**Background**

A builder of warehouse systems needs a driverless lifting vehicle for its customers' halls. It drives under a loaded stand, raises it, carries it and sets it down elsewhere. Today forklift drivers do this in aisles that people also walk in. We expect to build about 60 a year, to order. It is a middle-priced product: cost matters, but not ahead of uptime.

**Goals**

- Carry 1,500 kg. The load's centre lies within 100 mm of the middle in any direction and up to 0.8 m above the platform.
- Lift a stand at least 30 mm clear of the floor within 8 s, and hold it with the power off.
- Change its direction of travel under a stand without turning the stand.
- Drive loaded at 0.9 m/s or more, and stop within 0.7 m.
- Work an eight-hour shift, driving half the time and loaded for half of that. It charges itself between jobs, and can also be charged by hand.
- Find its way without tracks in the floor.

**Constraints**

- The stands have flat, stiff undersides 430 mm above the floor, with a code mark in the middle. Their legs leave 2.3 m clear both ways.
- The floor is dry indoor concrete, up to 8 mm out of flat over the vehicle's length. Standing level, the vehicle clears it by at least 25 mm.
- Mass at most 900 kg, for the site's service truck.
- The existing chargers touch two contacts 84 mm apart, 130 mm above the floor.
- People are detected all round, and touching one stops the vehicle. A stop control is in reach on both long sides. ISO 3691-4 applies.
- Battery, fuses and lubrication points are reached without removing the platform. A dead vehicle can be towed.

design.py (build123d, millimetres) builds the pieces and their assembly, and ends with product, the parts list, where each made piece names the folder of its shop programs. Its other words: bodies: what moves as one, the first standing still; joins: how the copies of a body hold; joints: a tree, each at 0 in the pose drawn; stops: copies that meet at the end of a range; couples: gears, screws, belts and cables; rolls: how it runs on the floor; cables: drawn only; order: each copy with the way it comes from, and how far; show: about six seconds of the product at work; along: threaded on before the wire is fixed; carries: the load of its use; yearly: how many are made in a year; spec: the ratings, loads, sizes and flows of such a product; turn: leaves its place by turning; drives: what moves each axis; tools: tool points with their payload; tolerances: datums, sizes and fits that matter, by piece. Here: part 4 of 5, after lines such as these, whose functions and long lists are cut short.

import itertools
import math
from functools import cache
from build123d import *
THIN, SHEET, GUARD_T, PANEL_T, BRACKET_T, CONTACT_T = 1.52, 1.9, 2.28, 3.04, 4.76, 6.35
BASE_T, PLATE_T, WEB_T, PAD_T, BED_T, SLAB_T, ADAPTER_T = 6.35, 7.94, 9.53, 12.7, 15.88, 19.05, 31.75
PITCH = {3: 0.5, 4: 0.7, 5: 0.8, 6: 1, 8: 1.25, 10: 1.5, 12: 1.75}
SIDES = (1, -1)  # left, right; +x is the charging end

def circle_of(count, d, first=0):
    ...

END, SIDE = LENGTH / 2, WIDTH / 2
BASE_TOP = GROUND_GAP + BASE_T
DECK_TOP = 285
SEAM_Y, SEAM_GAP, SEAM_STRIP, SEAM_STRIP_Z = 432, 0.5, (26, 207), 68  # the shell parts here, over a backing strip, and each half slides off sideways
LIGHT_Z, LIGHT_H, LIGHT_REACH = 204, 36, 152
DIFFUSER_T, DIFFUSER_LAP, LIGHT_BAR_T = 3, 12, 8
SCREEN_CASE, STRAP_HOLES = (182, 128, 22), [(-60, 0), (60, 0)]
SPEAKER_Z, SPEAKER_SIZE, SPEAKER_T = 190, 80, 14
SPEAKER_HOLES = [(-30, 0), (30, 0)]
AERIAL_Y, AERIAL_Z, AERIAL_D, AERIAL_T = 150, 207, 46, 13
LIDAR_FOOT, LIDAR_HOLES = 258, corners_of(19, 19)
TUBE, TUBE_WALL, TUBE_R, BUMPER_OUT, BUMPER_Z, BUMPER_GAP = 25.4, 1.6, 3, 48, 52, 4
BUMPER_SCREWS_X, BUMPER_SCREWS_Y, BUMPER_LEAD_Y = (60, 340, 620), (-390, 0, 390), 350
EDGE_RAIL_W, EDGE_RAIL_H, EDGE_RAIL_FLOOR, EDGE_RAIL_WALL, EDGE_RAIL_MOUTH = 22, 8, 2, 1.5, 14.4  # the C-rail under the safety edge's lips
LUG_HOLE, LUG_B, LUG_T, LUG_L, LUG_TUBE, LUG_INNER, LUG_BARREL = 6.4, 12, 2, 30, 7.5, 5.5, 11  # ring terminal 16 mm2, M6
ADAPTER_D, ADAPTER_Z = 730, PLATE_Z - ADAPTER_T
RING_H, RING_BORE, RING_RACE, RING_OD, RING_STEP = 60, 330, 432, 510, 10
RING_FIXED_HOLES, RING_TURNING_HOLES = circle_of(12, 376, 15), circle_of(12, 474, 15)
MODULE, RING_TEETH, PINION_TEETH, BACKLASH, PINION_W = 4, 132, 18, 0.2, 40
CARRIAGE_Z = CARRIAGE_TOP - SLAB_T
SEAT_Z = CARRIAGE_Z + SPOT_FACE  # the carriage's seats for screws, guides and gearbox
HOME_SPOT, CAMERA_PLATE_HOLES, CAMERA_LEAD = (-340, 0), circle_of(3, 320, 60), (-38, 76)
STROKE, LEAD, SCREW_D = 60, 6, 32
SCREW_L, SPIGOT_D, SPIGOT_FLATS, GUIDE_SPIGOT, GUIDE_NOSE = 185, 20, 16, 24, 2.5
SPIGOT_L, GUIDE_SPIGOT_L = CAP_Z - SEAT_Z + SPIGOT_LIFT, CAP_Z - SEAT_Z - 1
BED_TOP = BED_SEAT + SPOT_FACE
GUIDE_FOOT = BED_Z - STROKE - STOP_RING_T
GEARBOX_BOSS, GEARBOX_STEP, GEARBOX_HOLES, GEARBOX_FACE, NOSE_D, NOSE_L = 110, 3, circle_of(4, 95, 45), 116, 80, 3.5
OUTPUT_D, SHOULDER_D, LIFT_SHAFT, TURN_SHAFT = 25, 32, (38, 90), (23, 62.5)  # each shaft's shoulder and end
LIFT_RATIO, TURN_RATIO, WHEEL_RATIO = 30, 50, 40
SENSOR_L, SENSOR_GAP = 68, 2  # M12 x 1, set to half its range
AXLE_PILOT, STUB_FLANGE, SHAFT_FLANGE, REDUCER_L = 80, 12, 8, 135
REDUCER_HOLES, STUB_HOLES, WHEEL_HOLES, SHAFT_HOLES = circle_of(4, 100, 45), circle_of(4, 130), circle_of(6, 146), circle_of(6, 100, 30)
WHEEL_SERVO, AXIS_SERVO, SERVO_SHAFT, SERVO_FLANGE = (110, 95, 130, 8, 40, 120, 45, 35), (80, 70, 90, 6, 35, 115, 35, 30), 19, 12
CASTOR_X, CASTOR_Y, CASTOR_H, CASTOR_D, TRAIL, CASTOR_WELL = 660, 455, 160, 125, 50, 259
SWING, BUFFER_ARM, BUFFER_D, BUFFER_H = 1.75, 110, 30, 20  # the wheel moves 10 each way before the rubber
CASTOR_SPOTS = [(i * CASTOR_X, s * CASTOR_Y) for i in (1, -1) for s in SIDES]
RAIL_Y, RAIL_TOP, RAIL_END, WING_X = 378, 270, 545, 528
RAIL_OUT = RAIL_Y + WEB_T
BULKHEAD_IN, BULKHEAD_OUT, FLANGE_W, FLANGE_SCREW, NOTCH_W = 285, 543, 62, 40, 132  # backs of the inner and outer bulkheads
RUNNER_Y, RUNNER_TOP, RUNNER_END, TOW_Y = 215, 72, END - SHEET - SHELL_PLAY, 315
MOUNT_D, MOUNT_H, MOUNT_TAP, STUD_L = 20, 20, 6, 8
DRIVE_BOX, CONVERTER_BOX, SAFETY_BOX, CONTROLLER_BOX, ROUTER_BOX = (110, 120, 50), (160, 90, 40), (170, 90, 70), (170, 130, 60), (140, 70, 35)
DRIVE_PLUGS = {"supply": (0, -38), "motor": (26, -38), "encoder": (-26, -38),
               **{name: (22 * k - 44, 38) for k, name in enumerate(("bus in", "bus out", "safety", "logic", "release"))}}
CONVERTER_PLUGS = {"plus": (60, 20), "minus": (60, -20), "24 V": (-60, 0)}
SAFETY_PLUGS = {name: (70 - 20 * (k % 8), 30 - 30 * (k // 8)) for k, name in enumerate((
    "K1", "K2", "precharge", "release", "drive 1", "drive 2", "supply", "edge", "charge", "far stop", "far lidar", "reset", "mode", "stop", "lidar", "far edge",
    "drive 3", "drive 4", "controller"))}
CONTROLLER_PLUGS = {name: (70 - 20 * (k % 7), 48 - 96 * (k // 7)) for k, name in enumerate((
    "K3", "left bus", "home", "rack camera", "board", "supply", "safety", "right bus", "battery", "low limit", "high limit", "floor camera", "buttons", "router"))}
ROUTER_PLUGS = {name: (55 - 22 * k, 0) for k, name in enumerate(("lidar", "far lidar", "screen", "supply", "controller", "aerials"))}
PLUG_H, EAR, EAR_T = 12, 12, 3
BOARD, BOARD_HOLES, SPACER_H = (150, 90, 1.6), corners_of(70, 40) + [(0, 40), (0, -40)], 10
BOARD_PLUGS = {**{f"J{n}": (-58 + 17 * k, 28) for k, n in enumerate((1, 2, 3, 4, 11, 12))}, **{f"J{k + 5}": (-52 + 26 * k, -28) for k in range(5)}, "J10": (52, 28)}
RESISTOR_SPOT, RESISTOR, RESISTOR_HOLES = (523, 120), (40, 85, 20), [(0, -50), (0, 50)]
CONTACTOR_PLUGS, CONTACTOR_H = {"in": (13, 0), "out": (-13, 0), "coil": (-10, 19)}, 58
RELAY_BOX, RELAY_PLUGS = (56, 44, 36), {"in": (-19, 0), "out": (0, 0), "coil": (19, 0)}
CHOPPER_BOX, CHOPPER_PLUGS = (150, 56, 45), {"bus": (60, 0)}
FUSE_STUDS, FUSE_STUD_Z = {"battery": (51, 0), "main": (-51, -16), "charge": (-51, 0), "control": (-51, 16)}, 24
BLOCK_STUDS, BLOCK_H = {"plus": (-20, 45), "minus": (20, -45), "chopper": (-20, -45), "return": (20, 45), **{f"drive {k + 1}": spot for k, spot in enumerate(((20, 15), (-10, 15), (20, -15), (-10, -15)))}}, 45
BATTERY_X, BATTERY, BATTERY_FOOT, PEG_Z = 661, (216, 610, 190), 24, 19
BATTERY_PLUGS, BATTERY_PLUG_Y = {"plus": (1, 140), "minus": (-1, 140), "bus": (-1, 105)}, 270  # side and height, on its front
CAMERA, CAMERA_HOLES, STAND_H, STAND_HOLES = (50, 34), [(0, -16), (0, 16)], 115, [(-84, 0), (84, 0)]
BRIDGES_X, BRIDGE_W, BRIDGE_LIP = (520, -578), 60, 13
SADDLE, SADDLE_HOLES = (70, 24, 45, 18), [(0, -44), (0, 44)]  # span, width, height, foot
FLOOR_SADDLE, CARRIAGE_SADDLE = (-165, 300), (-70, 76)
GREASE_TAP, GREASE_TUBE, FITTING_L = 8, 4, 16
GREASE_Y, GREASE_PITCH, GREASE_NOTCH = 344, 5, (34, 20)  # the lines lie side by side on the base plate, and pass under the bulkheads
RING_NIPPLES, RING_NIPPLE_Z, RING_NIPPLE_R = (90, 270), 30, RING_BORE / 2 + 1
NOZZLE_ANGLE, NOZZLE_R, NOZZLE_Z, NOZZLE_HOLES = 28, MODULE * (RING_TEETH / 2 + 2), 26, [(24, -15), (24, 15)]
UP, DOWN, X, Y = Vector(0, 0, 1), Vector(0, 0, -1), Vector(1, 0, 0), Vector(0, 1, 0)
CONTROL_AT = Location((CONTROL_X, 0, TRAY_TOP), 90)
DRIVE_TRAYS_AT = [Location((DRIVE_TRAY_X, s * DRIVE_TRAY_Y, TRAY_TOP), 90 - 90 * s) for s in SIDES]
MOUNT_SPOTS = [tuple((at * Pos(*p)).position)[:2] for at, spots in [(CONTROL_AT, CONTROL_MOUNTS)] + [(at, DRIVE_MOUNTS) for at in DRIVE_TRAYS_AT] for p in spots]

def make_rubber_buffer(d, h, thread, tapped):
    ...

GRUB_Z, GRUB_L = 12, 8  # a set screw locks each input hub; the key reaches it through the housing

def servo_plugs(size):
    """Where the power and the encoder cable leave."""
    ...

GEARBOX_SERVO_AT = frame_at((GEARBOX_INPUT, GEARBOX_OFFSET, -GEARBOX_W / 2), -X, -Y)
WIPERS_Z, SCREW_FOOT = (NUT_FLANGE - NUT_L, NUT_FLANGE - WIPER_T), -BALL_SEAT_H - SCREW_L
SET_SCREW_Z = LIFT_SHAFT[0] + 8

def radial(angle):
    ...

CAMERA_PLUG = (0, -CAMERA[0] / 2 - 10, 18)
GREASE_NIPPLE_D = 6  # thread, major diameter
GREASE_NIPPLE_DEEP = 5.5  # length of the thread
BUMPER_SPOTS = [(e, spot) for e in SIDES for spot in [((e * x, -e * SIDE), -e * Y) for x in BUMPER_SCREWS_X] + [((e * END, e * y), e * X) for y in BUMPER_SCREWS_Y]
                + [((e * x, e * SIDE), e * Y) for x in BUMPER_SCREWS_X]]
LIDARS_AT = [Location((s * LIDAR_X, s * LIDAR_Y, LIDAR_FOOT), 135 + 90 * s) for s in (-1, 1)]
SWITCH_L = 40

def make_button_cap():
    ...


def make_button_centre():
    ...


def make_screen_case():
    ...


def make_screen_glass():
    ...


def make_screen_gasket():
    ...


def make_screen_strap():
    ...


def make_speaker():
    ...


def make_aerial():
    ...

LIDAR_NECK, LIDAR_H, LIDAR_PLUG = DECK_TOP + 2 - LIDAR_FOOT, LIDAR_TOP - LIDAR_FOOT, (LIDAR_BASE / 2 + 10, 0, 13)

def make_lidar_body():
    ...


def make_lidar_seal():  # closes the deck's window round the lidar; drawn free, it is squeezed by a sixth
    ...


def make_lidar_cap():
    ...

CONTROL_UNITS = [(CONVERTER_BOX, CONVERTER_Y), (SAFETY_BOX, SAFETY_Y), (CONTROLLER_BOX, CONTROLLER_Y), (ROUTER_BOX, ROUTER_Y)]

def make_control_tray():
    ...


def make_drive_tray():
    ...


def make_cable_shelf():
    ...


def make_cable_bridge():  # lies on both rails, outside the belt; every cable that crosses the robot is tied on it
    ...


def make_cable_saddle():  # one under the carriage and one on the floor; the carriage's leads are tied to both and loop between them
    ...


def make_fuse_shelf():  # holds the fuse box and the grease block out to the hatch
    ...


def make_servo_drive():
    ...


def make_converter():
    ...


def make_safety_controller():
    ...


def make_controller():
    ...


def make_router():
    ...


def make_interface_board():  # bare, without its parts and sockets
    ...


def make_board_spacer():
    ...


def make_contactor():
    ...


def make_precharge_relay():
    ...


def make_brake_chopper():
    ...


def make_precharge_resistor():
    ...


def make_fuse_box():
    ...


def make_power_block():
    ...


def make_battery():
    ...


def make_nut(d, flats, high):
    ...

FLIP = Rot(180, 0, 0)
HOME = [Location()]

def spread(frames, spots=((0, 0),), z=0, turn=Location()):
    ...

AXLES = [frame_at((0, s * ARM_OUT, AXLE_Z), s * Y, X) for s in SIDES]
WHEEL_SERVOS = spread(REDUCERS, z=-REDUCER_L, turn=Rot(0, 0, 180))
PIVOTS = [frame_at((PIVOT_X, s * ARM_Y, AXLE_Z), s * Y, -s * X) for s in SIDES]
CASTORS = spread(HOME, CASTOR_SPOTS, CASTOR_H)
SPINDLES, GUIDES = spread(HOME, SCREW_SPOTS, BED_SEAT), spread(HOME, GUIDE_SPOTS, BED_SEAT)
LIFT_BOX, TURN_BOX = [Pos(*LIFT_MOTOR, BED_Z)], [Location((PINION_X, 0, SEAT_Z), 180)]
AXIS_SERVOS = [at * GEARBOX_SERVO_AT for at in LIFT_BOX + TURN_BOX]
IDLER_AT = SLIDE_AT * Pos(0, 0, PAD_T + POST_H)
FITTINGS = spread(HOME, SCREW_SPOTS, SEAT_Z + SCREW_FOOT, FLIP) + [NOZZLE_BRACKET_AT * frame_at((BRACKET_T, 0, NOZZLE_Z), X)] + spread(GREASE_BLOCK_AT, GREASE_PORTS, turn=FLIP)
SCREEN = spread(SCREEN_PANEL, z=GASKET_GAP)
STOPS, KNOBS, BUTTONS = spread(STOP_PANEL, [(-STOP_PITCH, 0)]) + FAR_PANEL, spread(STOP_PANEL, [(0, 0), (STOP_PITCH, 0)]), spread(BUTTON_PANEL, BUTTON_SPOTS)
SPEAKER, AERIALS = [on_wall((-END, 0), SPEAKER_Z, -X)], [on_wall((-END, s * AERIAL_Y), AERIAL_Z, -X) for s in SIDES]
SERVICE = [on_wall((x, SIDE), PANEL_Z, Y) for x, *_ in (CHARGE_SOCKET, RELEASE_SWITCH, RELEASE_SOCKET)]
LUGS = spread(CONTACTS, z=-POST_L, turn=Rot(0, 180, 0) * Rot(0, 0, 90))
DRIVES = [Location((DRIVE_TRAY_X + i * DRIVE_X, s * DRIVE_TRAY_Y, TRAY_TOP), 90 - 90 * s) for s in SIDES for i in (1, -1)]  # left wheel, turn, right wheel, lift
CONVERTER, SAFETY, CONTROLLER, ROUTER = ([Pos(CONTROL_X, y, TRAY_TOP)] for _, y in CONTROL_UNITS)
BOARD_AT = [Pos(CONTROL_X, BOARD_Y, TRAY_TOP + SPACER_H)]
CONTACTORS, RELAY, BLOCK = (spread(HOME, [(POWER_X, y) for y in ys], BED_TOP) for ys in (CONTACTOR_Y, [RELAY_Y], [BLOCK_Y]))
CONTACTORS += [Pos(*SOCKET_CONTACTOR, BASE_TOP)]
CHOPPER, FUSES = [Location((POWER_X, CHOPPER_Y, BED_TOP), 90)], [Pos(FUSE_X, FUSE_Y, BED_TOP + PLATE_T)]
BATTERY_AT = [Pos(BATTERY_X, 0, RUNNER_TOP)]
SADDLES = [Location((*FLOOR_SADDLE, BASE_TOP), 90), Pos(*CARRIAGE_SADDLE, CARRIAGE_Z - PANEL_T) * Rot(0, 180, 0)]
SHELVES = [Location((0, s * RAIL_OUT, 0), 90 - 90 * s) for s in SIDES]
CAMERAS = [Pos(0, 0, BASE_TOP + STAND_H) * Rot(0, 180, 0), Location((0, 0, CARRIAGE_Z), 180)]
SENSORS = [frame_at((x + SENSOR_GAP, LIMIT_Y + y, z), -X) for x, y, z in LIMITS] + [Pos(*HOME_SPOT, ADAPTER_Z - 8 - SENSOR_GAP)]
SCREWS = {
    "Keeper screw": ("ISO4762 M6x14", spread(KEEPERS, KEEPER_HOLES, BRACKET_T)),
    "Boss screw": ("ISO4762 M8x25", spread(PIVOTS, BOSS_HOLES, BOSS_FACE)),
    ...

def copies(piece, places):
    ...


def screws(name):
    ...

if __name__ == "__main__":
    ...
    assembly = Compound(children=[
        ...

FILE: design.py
        BUTTONS[1] * make_button_cap(),  # Red button cap-1
        BUTTONS[2] * make_button_cap(),  # Blue button cap-1
        BUTTONS[3] * make_button_cap(),  # Green button cap-1
        *copies(make_button_centre(), BUTTONS),  # Button centre
        *copies(make_nut(19, 22, 3), spread(BUTTONS, z=-SHEET, turn=FLIP)),  # Button nut
        *copies(make_screen_case(), SCREEN),  # Screen case
        *copies(make_screen_glass(), SCREEN),  # Screen glass
        *copies(make_screen_gasket(), SCREEN),  # Screen gasket
        *copies(make_screen_strap(), SCREEN),  # Screen strap
        *copies(make_speaker(), SPEAKER),  # Speaker
        *copies(make_aerial(), AERIALS),  # Aerial
        *copies(make_nut(16, 22, 4), spread(AERIALS, z=-SHEET, turn=FLIP)),  # Aerial nut
        *copies(make_lidar_body(), LIDARS_AT),  # Lidar body
        *copies(make_lidar_cap(), LIDARS_AT),  # Lidar cap
        *copies(make_lidar_seal(), spread(LIDARS_AT, z=DECK_TOP - LIDAR_FOOT)),  # Lidar seal
        *copies(make_rubber_buffer(MOUNT_D, MOUNT_H, 6, True), spread(HOME, MOUNT_SPOTS, BASE_TOP)),  # Tray mount
        CONTROL_AT * make_control_tray(),  # Control tray-1
        *copies(make_drive_tray(), DRIVE_TRAYS_AT),  # Drive tray
        *copies(make_cable_shelf(), SHELVES),  # Cable shelf
        *copies(make_servo_drive(), DRIVES),  # Servo drive
        *copies(make_converter(), CONVERTER),  # Converter
        *copies(make_safety_controller(), SAFETY),  # Safety controller
        *copies(make_controller(), CONTROLLER),  # Controller
        *copies(make_router(), ROUTER),  # Router
        *copies(make_board_spacer(), spread(BOARD_AT, BOARD_HOLES, -SPACER_H)),  # Board spacer
        *copies(make_interface_board(), BOARD_AT),  # Interface board
        *copies(make_contactor(), CONTACTORS),  # Contactor
        *copies(make_fuse_box(), FUSES),  # Fuse box
        Pos(*RESISTOR_SPOT, BED_TOP) * make_precharge_resistor(),  # Precharge resistor-1
        *copies(make_precharge_relay(), RELAY),  # Precharge relay
        *copies(make_brake_chopper(), CHOPPER),  # Brake chopper
        Pos(0, 0, BED_TOP) * make_fuse_shelf(),  # Fuse shelf-1
        *[Location((x, 0, RAIL_TOP), 90) * make_cable_bridge() for x in BRIDGES_X],  # Cable bridge
        *copies(make_cable_saddle(), SADDLES),  # Cable saddle
        *copies(make_power_block(), BLOCK),  # Power block
        *copies(make_battery(), BATTERY_AT),  # Battery
        *screws("Keeper screw"),  # Keeper screw
        *screws("Boss screw"),  # Boss screw
        *screws("Castor screw"),  # Castor screw
        *screws("Wheel servo screw"),  # Wheel servo screw
        *screws("Reducer screw"),  # Reducer screw
        *screws("Stub screw"),  # Stub screw
        *screws("Drive shaft screw"),  # Drive shaft screw
        *screws("Wheel screw"),  # Wheel screw
        *screws("Housing screw"),  # Housing screw
        *screws("Lead nut screw"),  # Lead nut screw
        *screws("Bush screw"),  # Bush screw
        *screws("Stop screw"),  # Stop screw
        *screws("Carriage screw"),  # Carriage screw
        *screws("Axis servo screw"),  # Axis servo screw
        *screws("Lift gearbox screw"),  # Lift gearbox screw
        *screws("Turn gearbox screw"),  # Turn gearbox screw
        *screws("Jack block screw"),  # Jack block screw
        *screws("Slide screw"),  # Slide screw
        *screws("Idler screw"),  # Idler screw
        *screws("Jack screw"),  # Jack screw
        *screws("Bed screw"),  # Bed screw
        *screws("Pulley set screw"),  # Pulley set screw
        *screws("Input set screw"),  # Input set screw
        *screws("Limit bracket screw"),  # Limit bracket screw
        *screws("Ring screw"),  # Ring screw
        *screws("Pinion screw"),  # Pinion screw
        *screws("Adapter screw"),  # Adapter screw
        *screws("Home flag"),  # Home flag
        *screws("Skirt screw"),  # Skirt screw
        *screws("Plate screw"),  # Plate screw
        *screws("Camera plate screw"),  # Camera plate screw
        *screws("Camera screw"),  # Camera screw
        *screws("Stand screw"),  # Stand screw
        *screws("Tray screw"),  # Tray screw
        *screws("Unit screw"),  # Unit screw
        *screws("Board screw"),  # Board screw
        *screws("Power screw"),  # Power screw
        *screws("Power unit screw"),  # Power unit screw

        *screws("Socket contactor screw"),  # Socket contactor screw
        *screws("Grease block screw"),  # Grease block screw
        *screws("Nozzle screw"),  # Nozzle screw
        *screws("Fuse shelf screw"),  # Fuse shelf screw
        *screws("Fuse box screw"),  # Fuse box screw
        *screws("Battery screw"),  # Battery screw
        *screws("Shelf screw"),  # Shelf screw
        *screws("Strap screw"),  # Strap screw
        *screws("Speaker screw"),  # Speaker screw
        *screws("Lidar screw"),  # Lidar screw
        *screws("Lidar shelf screw"),  # Lidar shelf screw
        *screws("Insulator screw"),  # Insulator screw
        *screws("Contact screw"),  # Contact screw
        *screws("Terminal screw"),  # Terminal screw
        *screws("Cable bridge screw"),  # Cable bridge screw
        *screws("Saddle screw"),  # Saddle screw
        *screws("Guard screw"),  # Guard screw
        *screws("Bracket screw"),  # Bracket screw
        *screws("Hatch screw"),  # Hatch screw
        *screws("Lid screw"),  # Lid screw
        *screws("Bumper screw"),  # Bumper screw
        *screws("Shell screw"),  # Shell screw
        *screws("Deck screw"),  # Deck screw
    ])


# ================================================================ wiring
# Cables are tied to the shelves, the bridges and the saddles, and end in keyed plugs or lugs, most of which are left out
def lead(d, finish, *points, bend=3.2):
    """A cable along straight runs, bent round at a radius of so many diameters. A point is fast to the frame, or is (body, point); a "free" one only shapes a loop."""
    points = [(p[0], Vector(p[1])) if isinstance(p, tuple) and isinstance(p[0], str) else ("frame", Vector(p)) for p in points]
    ways = [(b[1] - a[1]).normalized() for a, b in zip(points, points[1:])]
    through = [(*points[0], ways[0])]
    for (body, p), a, b in zip(points[1:], ways, ways[1:]):
        reach = bend * d * math.tan(math.radians(a.get_angle(b)) / 2)
        through += [(body, p - a * reach, a), (body, p + b * reach, b)] if reach > 0.5 else [(body, p, b)]
    through.append((*points[-1], ways[-1]))
    return {"d": d, "finish": finish, "through": [[body, [round(v, 2) for v in p], [round(v, 4) for v in way]] for body, p, way in through if body != "free"]}


def plugs(at, spots, z):
    return {name: (at * Pos(x, y, z)).position for name, (x, y) in spots.items()}


def level(p, z):
    return Vector(p.X, p.Y, z)


def hop(d, finish, a, b, z):
    return lead(d, finish, a, level(a, z), level(b, z), b)


def rise(p, z):
    return [p, level(p, z)]


def to_tray(d, finish, points, plug):
    """On along x from the last point, then along y, and down into a plug."""
    last = Vector(points[-1])
    return lead(d, finish, *points, (plug.X, last.Y, last.Z), level(plug, last.Z), plug)


LANES, LANE, LOOM_Y, LOOM_Z, FEED_Y = {s: itertools.count() for s in SIDES}, 6, RAIL_OUT + 16, RAIL_TOP + 8, RAIL_OUT + 57


def lane(s):
    """The next free place in one side's loom: x on the front bridge, y on the shelf, x on the rear bridge, and z."""
    layer, k = divmod(next(LANES[s]), 4)
    return BRIDGES_X[0] - 22 + LANE * k, s * (LOOM_Y + LANE * k), BRIDGES_X[1] + s * (4 + LANE * k), LOOM_Z + LANE * layer


def in_loom(d, finish, s, points, x, plug):
    """Joins the loom of side s at x, or on the front bridge if x is None, and follows shelf and rear bridge to a plug on the control tray."""
    front, y, rear, z = lane(s)
    entry = [(front, Vector(points[-1]).Y + s * 50, z), (front, y, z)] if x is None else [(x, y, z)] * (x > rear + 30)
    leave = plug.Y + rear - BRIDGES_X[1]
    return lead(d, finish, *points, *entry, (rear, y, z), (rear, leave, z), (BRIDGES_X[1] - 70, leave, z), level(plug, 200), plug)


RED, BLACK, ORANGE, GREEN, GREY, BLUE, YELLOW = (f"{colour} plastic" for colour in ("red", "black", "orange", "green", "grey", "blue", "yellow"))
DRIVE_IO = [plugs(at, DRIVE_PLUGS, DRIVE_BOX[2] + PLUG_H) for at in DRIVES]
CONVERTER_IO, SAFETY_IO, CONTROLLER_IO, ROUTER_IO = (plugs(at[0], spots, box[2] + PLUG_H) for at, spots, (box, _) in
                                                     zip((CONVERTER, SAFETY, CONTROLLER, ROUTER), (CONVERTER_PLUGS, SAFETY_PLUGS, CONTROLLER_PLUGS, ROUTER_PLUGS), CONTROL_UNITS))
BOARD_IO = plugs(BOARD_AT[0], BOARD_PLUGS, BOARD[2])
K1, K2, K3, K4 = (plugs(at, CONTACTOR_PLUGS, CONTACTOR_H + PLUG_H) for at in CONTACTORS)
RELAY_IO, CHOPPER_IO = plugs(RELAY[0], RELAY_PLUGS, RELAY_BOX[2] + PLUG_H), plugs(CHOPPER[0], CHOPPER_PLUGS, CHOPPER_BOX[2] + PLUG_H)
FUSE_IO, BLOCK_IO = plugs(FUSES[0], FUSE_STUDS, FUSE_STUD_Z), plugs(BLOCK[0], BLOCK_STUDS, BLOCK_H + PLUG_H)
BATTERY_IO = {name: Vector(BATTERY_X + BATTERY[0] / 2 + 11, s * BATTERY_PLUG_Y, RUNNER_TOP + z) for name, (s, z) in BATTERY_PLUGS.items()}
CHARGE_IN, RELEASE_KEY, RELEASE_IN = ((at * Pos(0, 0, -SWITCH_L)).position for at in SERVICE)
OVER_PLUG_Z, SADDLE_Z = 170, BASE_TOP + SADDLE[2]


def beside_battery(points, x, z, stud):
    """Back along the battery's side to x, up to z, and over the bridge to a stud."""
    last = Vector(points[-1])
    return [*points, (x, last.Y, last.Z), (x, last.Y, z), level(stud, z), stud]


def power_cables():
    plus, minus, fuse = BATTERY_IO["plus"], BATTERY_IO["minus"], FUSE_IO["battery"]
    cables = [lead(9, RED, plus, (plus.X, fuse.Y, fuse.Z), fuse), lead(9, RED, *beside_battery([FUSE_IO["main"]], 575, 315, K1["in"])),
              hop(9, RED, K1["out"], K2["in"], 295), hop(9, RED, K2["out"], BLOCK_IO["plus"], 295),
              lead(9, BLACK, *beside_battery([minus, minus - Y * 66], 600, 345, BLOCK_IO["minus"])), hop(9, BLACK, BLOCK_IO["chopper"], CHOPPER_IO["bus"], 322),
              lead(8, RED, *beside_battery([FUSE_IO["charge"]], 592, 328, K3["in"])),
              in_loom(5, RED, 1, [FUSE_IO["control"], FUSE_IO["control"] - X * 34, level(FUSE_IO["control"] - X * 34, 255)], 570, CONVERTER_IO["plus"]),
              in_loom(5, BLACK, 1, rise(BLOCK_IO["return"], 290), None, CONVERTER_IO["minus"])]
    for at, finish, y, z, stud in zip(LUGS, (RED, BLACK), (340, -322), (345, 332), (K3["out"], BLOCK_IO["minus"])):  # the plates' leads part at a plug, so the hatch comes off
        lug = (at * Pos(LUG_L - LUG_B / 2, 0, LUG_TUBE / 2)).position
        cables.append(lead(8, finish, *beside_battery([*rise(lug, 244), (lug.X, y, 244)], 622, z, stud)))
    plus, minus = (CHARGE_IN + X * (5 * s) for s in (-1, 1))  # manual charging socket
    cables += [lead(8, RED, plus, *rise(plus - Y * 32, 165), level(K4["in"], 165), K4["in"]), lead(8, BLACK, minus, *rise(minus - Y * 92, 358), level(BLOCK_IO["return"], 358), BLOCK_IO["return"]),
               lead(8, RED, *rise(K4["out"], 190), *rise(level(K4["out"] - Y * 52, 245), 338), level(K3["in"], 338), K3["in"])]
    ends = [Vector(RESISTOR_SPOT[0] - 8, RESISTOR_SPOT[1] + s * RESISTOR[1] / 2, BED_TOP + 14) for s in SIDES]  # precharge
    first, last = K2["in"] + (7, 0, -6), K2["out"] + (0, -7, -6)
    cables += [lead(3, RED, ends[0], *rise(ends[0] + Y * 14, first.Z), (ends[0].X, first.Y, first.Z), first),
               lead(3, RED, ends[1], *rise(ends[1] - Y * 14, first.Z), *rise(RELAY_IO["out"], first.Z)[::-1]), lead(3, RED, *rise(RELAY_IO["in"], last.Z), last)]
    for k, io in enumerate(DRIVE_IO):  # each feed lies on the front bridge and its own side's shelf
        s, plug, x = SIDES[k // 2], io["supply"], BRIDGES_X[0] + 23 - 12 * (k % 2)
        y = s * (FEED_Y - 12 * (k % 2))
        cables.append(lead(11, BLACK, *rise(BLOCK_IO[f"drive {k + 1}"], 305 + 12 * (k % 2)), (x, s * 130, LOOM_Z), (x, y, LOOM_Z), (plug.X, y, LOOM_Z), level(plug, 190), plug))
    return cables


def to_drive(d, finish, points, plug):
    """From outside the rail's window to a plug of a rear drive, between the plug rows of the one in front."""
    last = Vector(points[-1])
    return lead(d, finish, *points, (plug.X + 55, last.Y, last.Z), level(plug, last.Z), plug)


def carriage_loop(points, k):
    """Tied to the carriage's saddle and to the floor's. Between them it hangs free, and its two level legs take up the stroke."""
    y, x, z = CARRIAGE_SADDLE[1] + (18, 4, 0, -14)[k] - 3 * (k == 2), FLOOR_SADDLE[0] + (-18, -5, 4, 12)[k], CARRIAGE_Z - PANEL_T - SADDLE[2] + 7.5
    return [*[("carriage", p) for p in (*points(y, z), (x, y, z), (x, y, SADDLE_Z + 6 - STROKE / 2))], (x, FLOOR_SADDLE[1] - 30, SADDLE_Z + 6), (x, FLOOR_SADDLE[1] + 30, SADDLE_Z + 6)]


def motor_cables():
    cables = []
    for k, (d, finish, name) in enumerate(((11, ORANGE, "motor"), (6, GREEN, "encoder"))):
        for n, (s, body) in enumerate(zip(SIDES, ("left rocker", "right rocker"))):
            p, plug = (WHEEL_SERVOS[n] * Pos(*servo_plugs(WHEEL_SERVO)[k])).position, DRIVE_IO[2 * n][name]
            x, z = -125 - 14 * k, OVER_PLUG_Z - 12 * k
            cables.append(lead(d, finish, (body, p), (body, (x, p.Y, p.Z)), (x, s * 300, 140), (x - 25, s * (440 - 24 * k), z), level(plug, z), plug))
        p, x, y = (AXIS_SERVOS[0] * Pos(*servo_plugs(AXIS_SERVO)[k])).position, -185 + 13 * k, 470 + 14 * k
        cables.append(to_drive(d, finish, [p, p - Y * 60, (x, -250, 105), (x, -330, 105), (x, -y, OVER_PLUG_Z - 12 * k)], DRIVE_IO[3][name]))
        p = (AXIS_SERVOS[1] * Pos(*servo_plugs(AXIS_SERVO)[k])).position
        loop = carriage_loop(lambda y, z: [p, (p.X, y, p.Z), (-35, y, z)], k)
        cables.append(to_drive(d, finish, [*loop, (loop[-1][0], y, OVER_PLUG_Z - 12 * k)], DRIVE_IO[1][name]))
    return cables


def control_cables():
    cables = [hop(7, RED, CONVERTER_IO["24 V"], BOARD_IO["J1"], 150), hop(5, RED, BOARD_IO["J2"], CONTROLLER_IO["supply"], 184), hop(5, RED, BOARD_IO["J3"], SAFETY_IO["supply"], 168),
              hop(5, RED, BOARD_IO["J4"], ROUTER_IO["supply"], 192), hop(5, GREY, BOARD_IO["J10"], CONTROLLER_IO["board"], 176),
              hop(5, BLUE, SAFETY_IO["controller"], CONTROLLER_IO["safety"], 165), hop(5, BLUE, CONTROLLER_IO["router"], ROUTER_IO["controller"], 155)]
    cables += [in_loom(4, finish, 1, rise(io["coil"], 285), None, plug) for io, finish, plug in (
        (K1, YELLOW, SAFETY_IO["K1"]), (K2, YELLOW, SAFETY_IO["K2"]), (RELAY_IO, YELLOW, SAFETY_IO["precharge"]), (K3, GREY, CONTROLLER_IO["K3"]))]
    for at, name in zip(SENSORS, ("low limit", "high limit")):
        p = (at * Pos(0, 0, -SENSOR_L)).position
        cables.append(in_loom(4, GREY, -1, [p, p + X * 14, (p.X + 22, p.Y - 24, 286)], None, CONTROLLER_IO[name]))
    p = BATTERY_IO["bus"] + UP * 4
    cables.append(in_loom(5, BLUE, -1, [p, p - Y * 50, (582, p.Y - 50, p.Z)], 582, CONTROLLER_IO["battery"]))
    return cables


def drive_cables():
    cables = []
    for n, (s, hand, terminal) in enumerate(zip(SIDES, ("left", "right"), ("J11", "J12"))):
        front, rear = DRIVE_IO[2 * n:2 * n + 2]
        cables += [in_loom(5, finish, s, rise(io[name], 150), io["supply"].X, plug) for io, name, finish, plug in (
            (front, "safety", YELLOW, SAFETY_IO[f"drive {2 * n + 1}"]), (rear, "safety", YELLOW, SAFETY_IO[f"drive {2 * n + 2}"]),
            (rear, "logic", RED, BOARD_IO[terminal]), (rear, "bus in", BLUE, CONTROLLER_IO[f"{hand} bus"]))]
        cables += [hop(5, BLUE, rear["bus out"], front["bus in"], 186), hop(5, RED, rear["logic"], front["logic"], 194)]
    return cables


def release_cables():
    left, right = (DRIVE_IO[k]["release"] for k in (0, 2))
    (_, y, _, z), (_, near, rear, high) = lane(1), lane(1)
    return [lead(4, RED, RELEASE_IN, RELEASE_IN - Y * 18, RELEASE_KEY - Y * 18 - X * 5, RELEASE_KEY - X * 5),
            in_loom(4, YELLOW, 1, [RELEASE_KEY + X * 5, RELEASE_KEY + X * 5 - Y * 70], 400, SAFETY_IO["release"]),
            lead(4, RED, RELEASE_KEY, RELEASE_KEY - Y * 70, (385, y, z), (left.X, y, z), *rise(left, 150)[::-1]),
            lead(4, RED, *rise(left, 150), (left.X - 30, near, high), (rear, near, high), (rear, -near, high), (right.X + 30, -near, high), *rise(right, 150)[::-1])]


def sensor_cables():
    home, lower, upper = (SENSORS[2] * Pos(0, 0, -SENSOR_L)).position, *[(at * Pos(*CAMERA_PLUG)).position for at in CAMERAS]
    rack = carriage_loop(lambda y, z: [upper, (upper.X, y, upper.Z + 14), (*CAMERA_LEAD, upper.Z + 14), (*CAMERA_LEAD, z)], 2)
    switch = carriage_loop(lambda y, z: [*rise(home, 262), (-150, 0, 272), (-30, 20, 272), (-30, y, z)], 3)
    floor = [lower, lower - Y * 28, (-112, lower.Y - 28, 100), (-112, 0, SADDLE_Z + 6), (FLOOR_SADDLE[0] + 22, FLOOR_SADDLE[1] + 30, SADDLE_Z + 6)]
    return [in_loom(d, finish, 1, [*points, (points[-1][0], LOOM_Y + 6, 105)], -215, CONTROLLER_IO[name])
            for d, finish, points, name in ((6, BLUE, rack, "rack camera"), (4, GREY, switch, "home"), (6, BLUE, floor, "floor camera"))]


def shell_cables():
    stop, far_stop, mode, power = [(at * Pos(0, 0, -SWITCH_L)).position for at in STOPS + KNOBS]
    buttons = [(at * Pos(0, 0, -SWITCH_L)).position for at in BUTTONS]
    reset = buttons.pop(2)  # the blue button
    cables = [lead(4, GREY, a, a + Y * 16, (a + b) / 2 + Y * 16 - UP * (8 * (k == 1)), b + Y * 16, b) for k, (a, b) in enumerate(zip(buttons, buttons[1:]))]
    pilot, coil = CHARGE_IN + UP * 9, CHARGE_IN - UP * 9
    cables += [in_loom(4, YELLOW, -1, [reset, reset + Y * 55], -250, SAFETY_IO["reset"]), in_loom(4, YELLOW, 1, [pilot, pilot - Y * 60], 560, SAFETY_IO["charge"]),
               lead(3, GREY, coil, coil - Y * 46, far_stop + (5, -18, -5), far_stop + (5, 0, -5)),
               lead(3, GREY, far_stop + (-5, 0, -5), far_stop + (-5, -18, -5), level(K4["coil"], 160), K4["coil"])]
    wake, (_, y, _, z) = BATTERY_IO["bus"] - UP * 4, lane(-1)  # the power selector switches the battery's output
    cables.append(lead(4, GREY, power, power + Y * 40, (-390, y, z), (570, y, z), (570, wake.Y - 50, wake.Z), wake - Y * 50, wake))
    screen = (SCREEN[0] * Pos(-SCREEN_CASE[0] / 2, 30, -13)).position
    cables += [in_loom(5, YELLOW, -1, [stop, stop + Y * 40, (-565, -480, 235)], -600, SAFETY_IO["stop"]), in_loom(5, YELLOW, 1, [far_stop, far_stop - Y * 40], 400, SAFETY_IO["far stop"]),
               in_loom(5, YELLOW, -1, [mode, mode + Y * 40], -430, SAFETY_IO["mode"]), in_loom(5, GREY, -1, [buttons[1], buttons[1] + Y * 55], -265, CONTROLLER_IO["buttons"]),
               in_loom(6, BLUE, -1, [screen, screen - X * 60, (-170, -500, 215)], -225, ROUTER_IO["screen"])]
    for s, at, name, x in zip((-1, 1), LIDARS_AT, ("lidar", "far lidar"), (-600, 570)):
        for finish, io, z in ((YELLOW, SAFETY_IO, 3), (BLUE, ROUTER_IO, -3)):
            p = (at * Pos(*LIDAR_PLUG)).position + UP * z
            cables.append(in_loom(5, finish, s, [p, p - (X + Y) * (30 * s)], x, io[name]))
    inset = SHEET + DIFFUSER_T + LIGHT_BAR_T / 2
    for s, near_plug, far_plug in ((1, "J5", "J6"), (-1, "J7", "J8")):  # corner lights
        cables.append(to_tray(4, GREY, [(inset - END, s * (SIDE - LIGHT_REACH), LIGHT_Z), (inset - END, s * 320, LIGHT_Z + 10)], BOARD_IO[near_plug]))
        p = Vector(END - LIGHT_REACH, s * (SIDE - inset), LIGHT_Z)
        cables.append(in_loom(4, GREY, s, [p, p - X * 22], p.X - 22, BOARD_IO[far_plug]))
    x = END + TUBE + EDGE_RAIL_H + 1
    cables.append(to_tray(4, YELLOW, [(-x, BUMPER_LEAD_Y, BUMPER_Z), (19 - END, BUMPER_LEAD_Y, BUMPER_Z), (19 - END, BUMPER_LEAD_Y, 228)], SAFETY_IO["edge"]))
    cables.append(in_loom(4, YELLOW, -1, [(x, -BUMPER_LEAD_Y, BUMPER_Z), *rise(Vector(END - 19, -BUMPER_LEAD_Y, BUMPER_Z), 262), (660, -BUMPER_LEAD_Y, 262)], 600, SAFETY_IO["far edge"]))
    cables.append(to_tray(4, GREY, [(10 - END, 0, SPEAKER_Z)], BOARD_IO["J9"]))
    cables += [to_tray(3, BLACK, [(14 - END, s * AERIAL_Y, AERIAL_Z)], ROUTER_IO["aerials"]) for s in SIDES]
    return cables


def grease_lines():
    """Polyamide tube. Each line is clipped to the base plate, and reaches the carriage by a free loop that takes up the stroke."""
    ends, floor, low = [(at * Pos(0, 0, FITTING_L)).position for at in FITTINGS], BASE_TOP + GREASE_TUBE / 2 + 0.5, SEAT_Z + SCREW_FOOT - FITTING_L - 21

    def to_screw(k, x):
        foot = ends[k - 1]
        loop = [("free", (x, foot.Y - 60, floor)), ("free", level(foot - Y * 60, low))]
        return lambda y: [(x, y, floor), (x, foot.Y + 55, floor), *loop, ("carriage", level(foot, low)), ("carriage", foot)]

    def to_gear(y):
        knee, drop = ends[4] + radial(NOZZLE_ANGLE) * 24, Vector(160, 255, ends[4].Z)
        loop = [("free", (drop.X - 60, y, floor)), ("free", level(drop - X * 60, low))]
        return [(BULKHEAD_IN - 15, y, floor), *loop, *[("carriage", p) for p in (level(drop, low), drop, knee, ends[4])]]

    ways = [to_screw(4, 515), to_screw(1, 503), to_gear, to_screw(2, -510), to_screw(3, -522)]
    lanes = [GREASE_Y + GREASE_PITCH * k for k in range(-2, 3)]
    return [lead(GREASE_TUBE, "white plastic", port, port - X * 30, (BULKHEAD_OUT + 21, y, port.Z), (BULKHEAD_OUT + 21, y, floor), *way(y), bend=5)
            for port, y, way in zip(ends[5:], lanes, ways)]


# ================================================================ parts list
def one(name, *numbers):
    return [f"{name}-{n}" for n in numbers or (1,)]


def many(name, count=None, first=1):
    return one(name, *range(first, first + (count or len(SCREWS[name][1]))))


def share(name, k, parts):
    """The k-th of so many equal shares of a screw's copies."""
    count = len(SCREWS[name][1]) // parts
    return many(name, count, (k - 1) * count + 1)


def each(k, *names):
    return [f"{name}-{k}" for name in names]


def made(name, material, finish, **more):
    return {name: {"folder": name.lower().replace(" ", "_"), "material": material, "finish": finish, **more}}


def bought(what, material, **parts):
    """A bought unit: each of its parts with finish, grams and threads."""
    return {name.replace("_", " "): {"bought": what, "material": material, "finish": finish, "grams": grams, **({"threads": sum(threads, [])} if threads else {})}
            for name, (finish, grams, *threads) in parts.items()}


def thread(d, z0, z1, spots=((0, 0),), male=False, pitch=None):
    return [{"male": male, "d": d, "pitch": pitch or PITCH[d], "from": [x, y, z0], "to": [x, y, z1]} for x, y in spots]


def cross_thread(x0, x1, z):
    return [{"male": False, "d": 6, "pitch": PITCH[6], "from": [x0, 0, z], "to": [x1, 0, z]}]


S355, S235, DC01, C45, ALU, GALV = "structural steel S355", "mild steel S235", "steel DC01", "steel C45", "aluminium 6061-T6", "galvanised steel DX51D"
PAINT, FRAME_PAINT, BLACK_PAINT, BLACKENED, ZINC, GROUND, RUBBER = "#f4590a paint", "dark grey paint", "#17181c paint", "blackened steel", "zinc steel", "ground steel", "black rubber"
GEARBOX_THREADS = thread(8, 0, -16, GEARBOX_HOLES) + [{"male": False, "d": 6, "pitch": 1, "from": list(p), "to": list(p - X * 15)}
                                                      for p in (GEARBOX_SERVO_AT.position + (0, y, z) for y, z in circle_of(4, AXIS_SERVO[2], 45))]
RING_THREADS = [{"male": False, "d": 6, "pitch": 1, "from": list(way * RING_NIPPLE_R + UP * RING_NIPPLE_Z), "to": list(way * (RING_NIPPLE_R + GREASE_TAP) + UP * RING_NIPPLE_Z)}
                for way in map(radial, RING_NIPPLES)]
BUTTON = "ring-lit push button 19 mm, momentary, 24 V 5 A"
LEAD_SCREW = f"lead screw Tr32 x 6, thread {SCREW_L} long, ends machined, bored for grease, with flanged bronze nut 70 long and two wipers"
GEARBOX = "right-angle helical-hypoid gearbox size 063, {}:1, 200 N m rated, 300 N m in a stop, shaft 25, sealed for life"
SCREW_FINISH = {"Plate screw": BLACKENED, "Shell screw": BLACKENED, "Deck screw": "bright steel", "Hatch screw": "bright steel"}

PIECES = {name: entry for entries in [
    *[made(name, S355, FRAME_PAINT) for name in ("Base plate", "Rail", "Bulkhead", "Cross rib", "Power bed", "Motor bed", "Wing", "Castor pad", "Pivot lug", "Pivot saddle",
                                                  "Rocker stop", "Battery runner", "Tow lug", "Bumper stop", "Lidar post", "Rocker arm", "Rocker pad")],
    made("Castor guard", DC01, FRAME_PAINT), made("Pivot pin", C45, GROUND),
    *[made(name, S235, ZINC) for name in ("Keeper", "Cap washer", "Pinion washer", "Idler slide", "Jack block", "Camera stand", "Screen strap", "Limit bracket", "Lidar shelf",
                                          "Shell bracket", "Control tray", "Drive tray", "Fuse shelf", "Grease block", "Nozzle bracket")],
    *[made(name, C45, BLACKENED) for name in ("Rocker boss", "Stub axle", "Wheel hub", "Hub spacer", "Drive shaft", "Spindle housing", "Nut spindle", "Idler post", "Stop washer")],
    made("Stop ring", "rubber NBR", RUBBER), made("Pinion", "alloy steel 42CrMo4", GROUND),
    made("Carriage", S355, BLACK_PAINT, threads=thread(12, SLAB_T, 0, [HOME_SPOT], pitch=1)), made("Carriage rib", S355, BLACK_PAINT), made("End rib", S355, BLACK_PAINT),
    made("Adapter", ALU, BLACK_PAINT), made("Top plate", ALU, "#26282b paint"), made("Skirt", DC01, BLACK_PAINT), made("Camera plate", S235, BLACK_PAINT),
    made("Bumper carrier", S235, BLACK_PAINT), made("Edge rail", "aluminium 6063-T6", "aluminium"),
    *[made(name, DC01, PAINT) for name in ("Control shell", "Charging shell", "Hatch", "Stop pocket", "Far stop pocket", "Button pocket", "Screen pocket", "Seam strip", "Deck", "Upper cover", "Service lid")],
    *[made(name, S235, PAINT) for name in ("Side rim", "End rim")],
    made("Diffuser", "acrylic", "white plastic"), made("Charge insulator", "acetal (POM)", BLACK), made("Charge contact", "copper", "copper"),
    *[made(name, GALV, ZINC) for name in ("Cable shelf", "Cable bridge", "Cable saddle", "Wheel guard")], made("Interface board", "FR4", GREEN),
    bought("rubber buffer 30 x 20 M8, one stud, cut to 8 mm", "rubber", Rocker_buffer=(RUBBER, 32, thread(8, 0, -STUD_L, male=True))),
    bought("rubber buffer 20 x 25 M6, one stud, cut to 8 mm", "rubber", Deck_rest=(RUBBER, 15, thread(6, 0, -STUD_L, male=True))),
    bought("rubber buffer mount 20 x 20 M6, tapped hole and stud, cut to 8 mm", "rubber", Tray_mount=(RUBBER, 17, thread(6, 0, -STUD_L, male=True), thread(6, MOUNT_H, MOUNT_H - MOUNT_TAP))),
    bought("flanged composite bush 25 x 28 x 21.5, flange 35, runs dry", "mild steel strip with sintered bronze and PTFE lining", Pivot_bush=("tin", 24)),
    bought("thrust washer DIN 988 25 x 35 x 2, hardened", "spring steel", Thrust_washer=(GROUND, 7)),
    bought("twin-wheel swivel castor 125 mm, polyurethane on steel, plate 140 x 110, 800 kg", "steel", Castor_plate=(ZINC, 1450), Castor_fork=(ZINC, 1750), Castor_wheel=("#b5482a plastic", 1650)),
    bought("planetary reducer 115 mm, 40:1, 230 N m rated, 460 N m in a stop, splined shaft", "steel", Reducer_housing=(BLACKENED, 5200, thread(10, 0, -20, REDUCER_HOLES), thread(8, -REDUCER_L, 18 - REDUCER_L, circle_of(4, WHEEL_SERVO[2], 45))),
           Reducer_output=(GROUND, 2300), Reducer_input=(GROUND, 350, cross_thread(20, SERVO_SHAFT / 2, GRUB_Z - REDUCER_L))),
    bought("brushless servo motor 110 mm, 48 V 1200 W, 3.8 N m, 3050 rpm, with 4 N m spring brake and encoder, IP65", "steel", Wheel_servo_stator=(BLACK_PAINT, 3700),
           Wheel_servo_rotor=(GROUND, 1500), Wheel_servo_brake=(FRAME_PAINT, 1200), Wheel_servo_encoder=(BLACK, 250)),
    bought("brushless servo motor 80 mm, 48 V 1000 W, 3.2 N m, 3000 rpm, with 3.2 N m spring brake and absolute encoder, IP65", "steel", Axis_servo_stator=(BLACK_PAINT, 2100),
           Axis_servo_rotor=(GROUND, 1000), Axis_servo_brake=(FRAME_PAINT, 650), Axis_servo_encoder=(BLACK, 150)),
    bought(GEARBOX.format(LIFT_RATIO), "steel", Lift_gearbox_housing=("aluminium", 5200, GEARBOX_THREADS), Lift_gearbox_output=(GROUND, 2600),
           Lift_gearbox_input=(GROUND, 350, cross_thread(-18, -SERVO_SHAFT / 2, GRUB_Z))),
    bought(GEARBOX.format(TURN_RATIO), "steel", Turn_gearbox_housing=("aluminium", 5200, GEARBOX_THREADS),
           Turn_gearbox_output=(GROUND, 2500, thread(8, TURN_SHAFT[1], TURN_SHAFT[1] - 19)), Turn_gearbox_input=(GROUND, 350, cross_thread(-18, -SERVO_SHAFT / 2, GRUB_Z))),
    bought("taper roller bearing 32010, 50 x 80 x 20", "bearing steel 100Cr6", Hub_bearing_cone=(GROUND, 240), Hub_bearing_cup=(GROUND, 130)),
    bought("angular contact ball bearing 7012 AC, 60 x 95 x 18, sealed", "bearing steel 100Cr6", Spindle_bearing_inner=(GROUND, 230), Spindle_bearing_outer=(GROUND, 180)),
    bought("radial shaft seal 60 x 80 x 8", "rubber NBR", Hub_seal=(RUBBER, 30)), bought("hole plug 32", "LDPE", Shaft_plug=(BLACK, 4)), bought("snap-in hole plug 80", "LDPE", Base_plug=(BLACK, 14)),
    bought("slotted lock nut KM10, M50 x 1.5, self-locking", "steel", Hub_lock_nut=(BLACKENED, 140, thread(50, 0, 11, pitch=1.5))),
    bought("slotted lock nut KM12, M60 x 2, self-locking", "steel", Spindle_lock_nut=(BLACKENED, 170, thread(60, 0, 11, pitch=2))),
    bought("drive wheel 250 x 70, polyurethane 93 A on cast iron, 1300 kg", "cast iron", Wheel_centre=(FRAME_PAINT, 5900)),
    bought("drive wheel 250 x 70, polyurethane 93 A on cast iron, 1300 kg", "TPU", Drive_tyre=("#b5482a plastic", 930)),
    bought(LEAD_SCREW, "steel C45", Lead_screw=("bright steel", 1150, thread(10, SPIGOT_L, SPIGOT_L - 25), thread(6, SCREW_FOOT, SCREW_FOOT + GREASE_TAP))),
    bought(LEAD_SCREW, "phosphor bronze", Lead_nut=("bronze", 900)), bought(LEAD_SCREW, "rubber NBR", Nut_wiper=(RUBBER, 2)),
    bought("grease nipple M6, DIN 71412 A, straight", "steel", Grease_nipple=(ZINC, 3.1, thread(GREASE_NIPPLE_D, 0, -GREASE_NIPPLE_DEEP, male=True))),
    bought("straight push-in grease fitting M6 for 4 mm tube", "brass", Grease_fitting=("nickel", 8, thread(6, 0, -5, male=True))),
    bought("spherical washer and conical seat DIN 6319 C and D for M20, hardened", "steel", Spherical_washer=(BLACKENED, 22), Conical_seat=(BLACKENED, 30)),
    bought("self-aligning linear ball bush 30 in a housing with a square flange, pilot 45, 4800 N", "bearing steel", Guide_bush=(GROUND, 700)),
    bought("linear shaft 30 h6, hardened and chromed, stepped, ends tapped M10 and M12", "hardened shaft steel",
           Guide_shaft=("chrome", 1050, thread(10, GUIDE_SPIGOT_L, GUIDE_SPIGOT_L - 25), thread(12, GUIDE_FOOT - SEAT_Z, GUIDE_FOOT - SEAT_Z + 25))),
    bought("timing pulley HTD 8M, 44 teeth, 30 mm belt, bore 25, keyway", "aluminium", Motor_pulley=("aluminium", 950, cross_thread(-24, -OUTPUT_D / 2, SET_SCREW_Z))),
    bought("timing pulley HTD 8M, 44 teeth, 30 mm belt, one flange, bore 50, six holes on 65", "aluminium", Nut_pulley=("aluminium", 650)),
    bought("flanged idler roller 120 x 34 on two ball bearings 6201, bore 12", "steel", Idler_sleeve=(GROUND, 170)),
    bought("flanged idler roller 120 x 34 on two ball bearings 6201, bore 12", "aluminium", Idler_roller=("aluminium", 1100)),
    {"Belt": {"bought": "timing belt HTD 8M, 30 wide, polyurethane with steel cords, endless, 2864 long, 358 teeth", "material": "TPU", "finish": RUBBER, "grams": 600, "flexible": True}},
    bought("inductive proximity switch M12, 24 V, 4 mm range", "brass", Proximity_switch=("nickel", 30, thread(12, 0, 8 - SENSOR_L, male=True, pitch=1))),
    bought("thin nut M12 x 1", "brass", Switch_nut=("nickel", 4, thread(12, 0, 4, pitch=1))),
    *[bought("thick washer DIN 6340 for M8, 23 x 4, hardened", "steel", **{name: (BLACKENED, 11)}) for name in ("Slide_washer", "Bed_washer", "Bracket_washer")],
    bought("laminated shim 9 x 40 x 2, peeled to height", "stainless steel 304", Bed_shim=("stainless steel", 19)),
    {"Adapter washer": {"bought": "ISO7089 M12"}, "Plate dowel": {"bought": "ISO2338 10x24"}},
    bought("four-point slewing ring bearing 330 x 536 x 60, sealed, 132 outer teeth of module 4", "alloy steel 42CrMo4",
           Slewing_ring_inner=("bright steel", 22000, RING_THREADS), Slewing_ring_outer=("bright steel", 22500, thread(12, RING_H, RING_H - 24, RING_TURNING_HOLES))),
    bought("code-reading camera 24 V 4 W, Ethernet, with ring light", "aluminium", Code_camera=(BLACK_PAINT, 150, thread(4, 0, 8, CAMERA_HOLES))),
    bought("flexible LED light bar 24 V 5 W, self-adhesive", "silicone", Light_bar=("white plastic", 80)),
    bought("cable sleeve grommet 6 x 9, 32 long", "rubber", Bumper_grommet=(RUBBER, 2)), bought("cable sleeve grommet 6 x 9, 6 long", "rubber", Camera_grommet=(RUBBER, 1)),
    bought("safety edge 25 x 23, two-channel, with clip foot, sealing lips and end caps, trips under 50 N", "rubber EPDM", Safety_edge=(RUBBER, 1050)),
    bought("round steel spacer 12 x 6.4, cut to 23.8", "steel", Bumper_sleeve=(ZINC, 15)),
    {"Bumper nut": {"bought": "CLINCH M6"}, "Insulator nut": {"bought": "CLINCH M5"}, "Hatch nut": {"bought": "CLINCH M5"}, "Lid nut": {"bought": "CLINCH M5"},
     "Contact nut": {"bought": "ISO4032 M6"}, "Terminal nut": {"bought": "ISO4032 M6"}},
    bought("round brass spacer 14 x 6.4, 16 long", "brass", Terminal_post=("brass", 17)), bought("bare ring terminal 16 mm2, M6", "copper, tinned", Cable_lug=("tin", 4.9)),
    bought("self-adhesive edge liner, 10 wide, with lip", "rubber EPDM", Edge_liner=(RUBBER, 10)),
    bought("aluminium-housed resistor 22 ohm 60 W", "aluminium", Precharge_resistor=("aluminium", 150)), bought("DC relay 60 V 10 A, forced contacts, coil 24 V 1 W", "PA6", Precharge_relay=(BLACK, 90)),
    bought("brake chopper with 0.68 ohm resistor, switches in at 56 V, 4.6 kW peak, 3 kJ a stop", "aluminium", Brake_chopper=("aluminium", 800)),
    bought("charging socket 58 V 50 A, M30, with cap, two pilot pins that part first, and a two-channel plug switch", "PA6", Charge_socket=(BLACK, 60, thread(30, 0, -14, male=True, pitch=1.5))),
    bought("panel nut M30 x 1.5", "brass", Charge_socket_nut=("nickel", 16, thread(30, 0, 5, pitch=1.5))),
    bought("key switch 22 mm, stays put, 2 NO and 2 NC, 24 V 3 A", "PA6", Release_switch=(BLACK, 45, thread(22, 0, -14, male=True, pitch=1.5))),
    bought("supply socket 24 V 5 A, M16, with cap", "PA6", Release_socket=(BLACK, 20, thread(16, 0, -14, male=True, pitch=1.5))),
    bought("compact emergency stop switch 22 mm, mushroom 40, twist to release, 3 NC, 24 V 3 A", "PA6", Stop_button_body=(YELLOW, 40, thread(22, 0, -14, male=True, pitch=1.5)), Stop_button_head=("#e0242c plastic", 18)),
    bought("rotary selector switch 22 mm, round knob, 2 positions, 1 NO and 1 NC, 24 V 3 A", "PA6", Selector_body=(BLACK, 35, thread(22, 0, -14, male=True, pitch=1.5)), Selector_knob=(BLACK, 12)),
    bought("panel nut M22 x 1.5", "brass", Switch_ring_nut=("nickel", 7, thread(22, 0, 4, pitch=1.5))), bought("panel nut M19 x 1", "brass", Button_nut=("nickel", 4, thread(19, 0, 3, pitch=1))),
    bought(BUTTON, "stainless steel 304", Button_body=("stainless steel", 22, thread(19, 0, -14, male=True, pitch=1)), Button_centre=("stainless steel", 0.6)),
    bought(BUTTON, "PC", Yellow_button_cap=(YELLOW, 2), Red_button_cap=(RED, 2), Blue_button_cap=(BLUE, 2), Green_button_cap=(GREEN, 2)),
    bought("touchscreen 7 inch, 24 V 6 W, Ethernet", "ABS", Screen_case=("#c9cbc6 plastic", 480, thread(4, -SCREEN_CASE[2], 9 - SCREEN_CASE[2], STRAP_HOLES)), Screen_glass=("#4b6074 plastic", 50)),
    bought("touchscreen 7 inch, 24 V 6 W, Ethernet", "foam", Screen_gasket=(RUBBER, 3)),
    bought("voice speaker 24 V 5 W, panel mount", "ABS", Speaker=("#a9a9b8 plastic", 110, thread(4, 0, 8, SPEAKER_HOLES))),
    bought("puck aerial 2.4 and 5 GHz, stud M16", "ABS", Aerial=(BLACK, 35, thread(16, 0, -14, male=True, pitch=1.5))),
    *[bought("panel nut M16 x 1.5", "brass", **{name: ("nickel", 6, thread(16, 0, 4, pitch=1.5))}) for name in ("Aerial_nut", "Release_socket_nut")],
    bought("lidar scanner 270 degrees, 24 V 3 W, Ethernet, two field outputs and four field-select inputs", "PC", Lidar_body=("#101220 plastic", 180, thread(4, 0, 9, LIDAR_HOLES)), Lidar_cap=("#3f8ad0 plastic", 2)),
    bought("edge trim with sealing lip, 4 wide, joined to a frame 60 x 60", "rubber EPDM", Lidar_seal=(RUBBER, 6)),
    bought("servo drive 48 V, 35 A rated, 70 A peak, CAN, 24 V logic inlet, two-channel STO, safe brake output, brake release inlet, encoder outlet", "aluminium", Servo_drive=(BLACK_PAINT, 750)),
    bought("DC-DC converter 48 V to 24 V, 300 W", "aluminium", Converter=("aluminium", 750)),
    bought("safety controller 24 V 8 W, two-channel, PL d, with speed monitor, monitored reset and mode inputs", "PC", Safety_controller=(YELLOW, 520)),
    bought("navigation controller 24 V 30 W, fanless", "aluminium", Controller=("grey paint", 1400)), bought("Wi-Fi router with Ethernet switch, 24 V 8 W", "steel", Router=("blue paint", 380)),
    bought("hexagon standoff M3 x 10, male and female", "brass", Board_spacer=("brass", 2, thread(3, 0, -6, male=True), thread(3, SPACER_H, SPACER_H - 7))),
    bought("DC contactor 200 A, coil 24 V 2 W, with mirror contact", "PA6", Contactor=(BLACK, 430)), bought("fuse box 58 V: main 150 A, charge 60 A, control 10 A", "PA6", Fuse_box=(BLACK, 260)),
    bought("distribution block, two poles, 200 A, four fused outlets, fuses pulled out at the front", "PA6", Power_block=(GREY, 480)),
    bought("lithium iron phosphate battery 48 V 100 Ah, 200 A peak, with protection board, thermistors, breaker and remote switch input", "steel", Battery=("#23405f paint", 46000)),
    {name: {"bought": size, **({"finish": SCREW_FINISH[name]} if name in SCREW_FINISH else {})} for name, (size, _) in SCREWS.items() if name not in ("Bumper screw", "Adapter screw")},
    bought("flanged button head socket screw, 6 x 35", "steel", Bumper_screw=(ZINC, 9, thread(6, 0, -35, male=True))),
    bought("low head socket screw, 12 x 35, grade 8.8", "steel", Adapter_screw=(ZINC, 36, thread(12, 0, -35, male=True))),
] for name, entry in entries.items()}

# ================================================================ links, axes and order of assembly
HANDS = {1: "left", 2: "right"}
CORNERS, CASTOR_WHEELS = (1, 2, 3, 4), range(1, 9)
SERVO_PARTS = ("stator", "brake", "encoder")
BODIES = {
    "frame": one("Base plate"),
    **{f"{hand} rocker": each(k, "Rocker arm", "Rocker pad", "Rocker boss", "Castor plate", "Reducer housing", "Stub axle", "Hub spacer", "Hub lock nut", *[f"Wheel servo {p}" for p in SERVO_PARTS])
       + many("Pivot bush", 2, 2 * k - 1) + many("Hub bearing cone", 2, 2 * k - 1) + share("Castor screw", k, 4)
       + [c for name in ("Boss screw", "Wheel servo screw", "Reducer screw", "Stub screw") for c in share(name, k, 2)] for k, hand in HANDS.items()},
    **{f"{hand} wheel": each(k, "Wheel hub", "Hub seal", "Drive shaft", "Shaft plug", "Wheel centre", "Drive tyre", "Reducer output") + many("Hub bearing cup", 2, 2 * k - 1)
       + share("Drive shaft screw", k, 2) + share("Wheel screw", k, 2) for k, hand in HANDS.items()},
    **{f"{hand} rotor": each(k, "Wheel servo rotor", "Reducer input", "Input set screw") for k, hand in HANDS.items()},
    **{f"castor fork {k}": one("Castor fork", k) for k in CORNERS},
    **{f"castor wheel {n}": one("Castor wheel", n) for n in CASTOR_WHEELS},
    **{f"nut {k}": each(k, "Nut spindle", "Spindle lock nut", "Nut pulley", "Lead nut") + many("Spindle bearing inner", 2, 2 * k - 1) + many("Nut wiper", 2, 2 * k - 1)
       + share("Lead nut screw", k, 4) for k in CORNERS},
    "idler": one("Idler roller"),
    "motor pulley": each(1, "Motor pulley", "Lift gearbox output", "Pulley set screw"),
    "lift rotor": ["Axis servo rotor-1", "Lift gearbox input-1", "Input set screw-3"],
    "carriage": each(1, "Carriage", "Slewing ring inner", "Turn gearbox housing", "Camera plate", "Camera grommet", "Nozzle bracket") + each(2, "Code camera", "Cable saddle", *[f"Axis servo {p}" for p in SERVO_PARTS])
    + ["Proximity switch-3", "Switch nut-5"] + many("Carriage rib", 2) + many("End rib", 2) + many("Stop ring", 8) + many("Cap washer", 8) + many("Grease fitting", 5) + one("Grease nipple", 6, 7)
    + [c for name in ("Lead screw", "Spherical washer", "Conical seat", "Guide shaft", "Stop washer") for c in many(name, 4)]
    + [c for name in ("Stop screw", "Carriage screw", "Turn gearbox screw", "Ring screw", "Camera plate screw", "Nozzle screw") for c in many(name)]
    + [c for name in ("Axis servo screw", "Camera screw", "Saddle screw") for c in share(name, 2, 2)],
    "turntable": each(1, "Top plate", "Adapter", "Skirt", "Slewing ring outer", "Home flag") + many("Adapter washer", 12) + many("Plate dowel", 2)
    + many("Adapter screw") + many("Skirt screw") + many("Plate screw"),
    "pinion": each(1, "Pinion", "Pinion washer", "Pinion screw", "Turn gearbox output"),
    "turn rotor": ["Axis servo rotor-2", "Turn gearbox input-1", "Input set screw-4"],
}


def hinge(name, on, at, axis, moves=None, **more):
    return {"name": name, "type": "hinge", "on": on, "moves": moves or name, "at": list(at), "axis": list(axis), **more}


JOINTS = [
    {"name": "lift", "type": "slide", "on": "frame", "moves": "carriage", "at": [0, 0, CARRIAGE_Z], "axis": [0, 0, 1], "range": [0, STROKE]},
    hinge("turn", "carriage", (0, 0, ADAPTER_Z), UP, "turntable", range=[-180, 180]),
    hinge("pinion", "carriage", TURN_BOX[0].position, UP), hinge("turn rotor", "carriage", AXIS_SERVOS[1].position, X),
    hinge("motor pulley", "frame", LIFT_BOX[0].position, UP), hinge("lift rotor", "frame", AXIS_SERVOS[0].position, X),
    *[hinge(f"nut {k}", "frame", at.position, UP) for k, at in zip(CORNERS, SPINDLES)],
    hinge("idler", "frame", IDLER_AT.position, UP),
    # It is an uneven floor that swings a rocker, and the robot's weight on its wheel and castor that holds it
    *[hinge(f"{hand} rocker", "frame", PIVOTS[k - 1].position, Y, range=[-SWING, SWING], holds_by="load") for k, hand in HANDS.items()],
    *[hinge(f"{hand} {part}", f"{hand} rocker", AXLES[k - 1].position, Y) for k, hand in HANDS.items() for part in ("wheel", "rotor")],
    *[hinge(f"castor fork {k}", f"{HANDS[k]} rocker" if k in HANDS else "frame", at.position, UP) for k, at in zip(CORNERS, CASTORS)],
    *[hinge(f"castor wheel {n}", f"castor fork {k}", (x - TRAIL, y, CASTOR_D / 2), Y) for k, (x, y) in zip(CORNERS, CASTOR_SPOTS) for n in (2 * k - 1, 2 * k)],
]
COUPLES = [
    # The drive runs the other way, from the lift's rotor through the belt to the four nuts, which raise the screws
    *[{"follows": f"nut {k}", "drive": "lift", "ratio": -360 / LEAD, "between": each(k, "Lead nut", "Lead screw"), "unit": True} for k in CORNERS],
    {"follows": "motor pulley", "drive": "nut 1", "between": ["Motor pulley-1", "Nut pulley-1"], "belt": "Belt-1"},
    *[{"follows": f"nut {k}", "drive": "motor pulley", "between": [f"Nut pulley-{k}", "Motor pulley-1"], "belt": "Belt-1"} for k in CORNERS[1:]],
    # The belt is not crossed: the idler runs on its back, and so turns the other way
    {"follows": "idler", "drive": "motor pulley", "between": ["Idler roller-1", "Motor pulley-1"], "belt": "Belt-1", "crossed": True},
    {"follows": "lift rotor", "drive": "motor pulley", "ratio": LIFT_RATIO, "between": ["Lift gearbox input-1", "Lift gearbox output-1"], "unit": True},
    {"follows": "pinion", "drive": "turn", "ratio": -RING_TEETH / PINION_TEETH, "between": ["Pinion-1", "Slewing ring outer-1"]},
    {"follows": "turn rotor", "drive": "pinion", "ratio": TURN_RATIO, "between": ["Turn gearbox input-1", "Turn gearbox output-1"], "unit": True},
    *[{"follows": f"{hand} rotor", "drive": f"{hand} wheel", "ratio": WHEEL_RATIO, "between": each(k, "Reducer input", "Reducer output"), "unit": True} for k, hand in HANDS.items()],
]


def joined(how, piece, others):
    return [[piece, other, how] for other in others]


SHELLS = {1: "Control shell-1", 2: "Charging shell-1"}
BUMPER_NUTS = {k: [(f"Bumper nut-{n}", way) for n, (_, ((x, y), way)) in enumerate(BUMPER_SPOTS, 1) if (y < math.copysign(SEAM_Y, -x)) == (k == 1)] for k in SHELLS}
SHELL_CORNERS = {1: (3, 4), 2: (1, 2)}
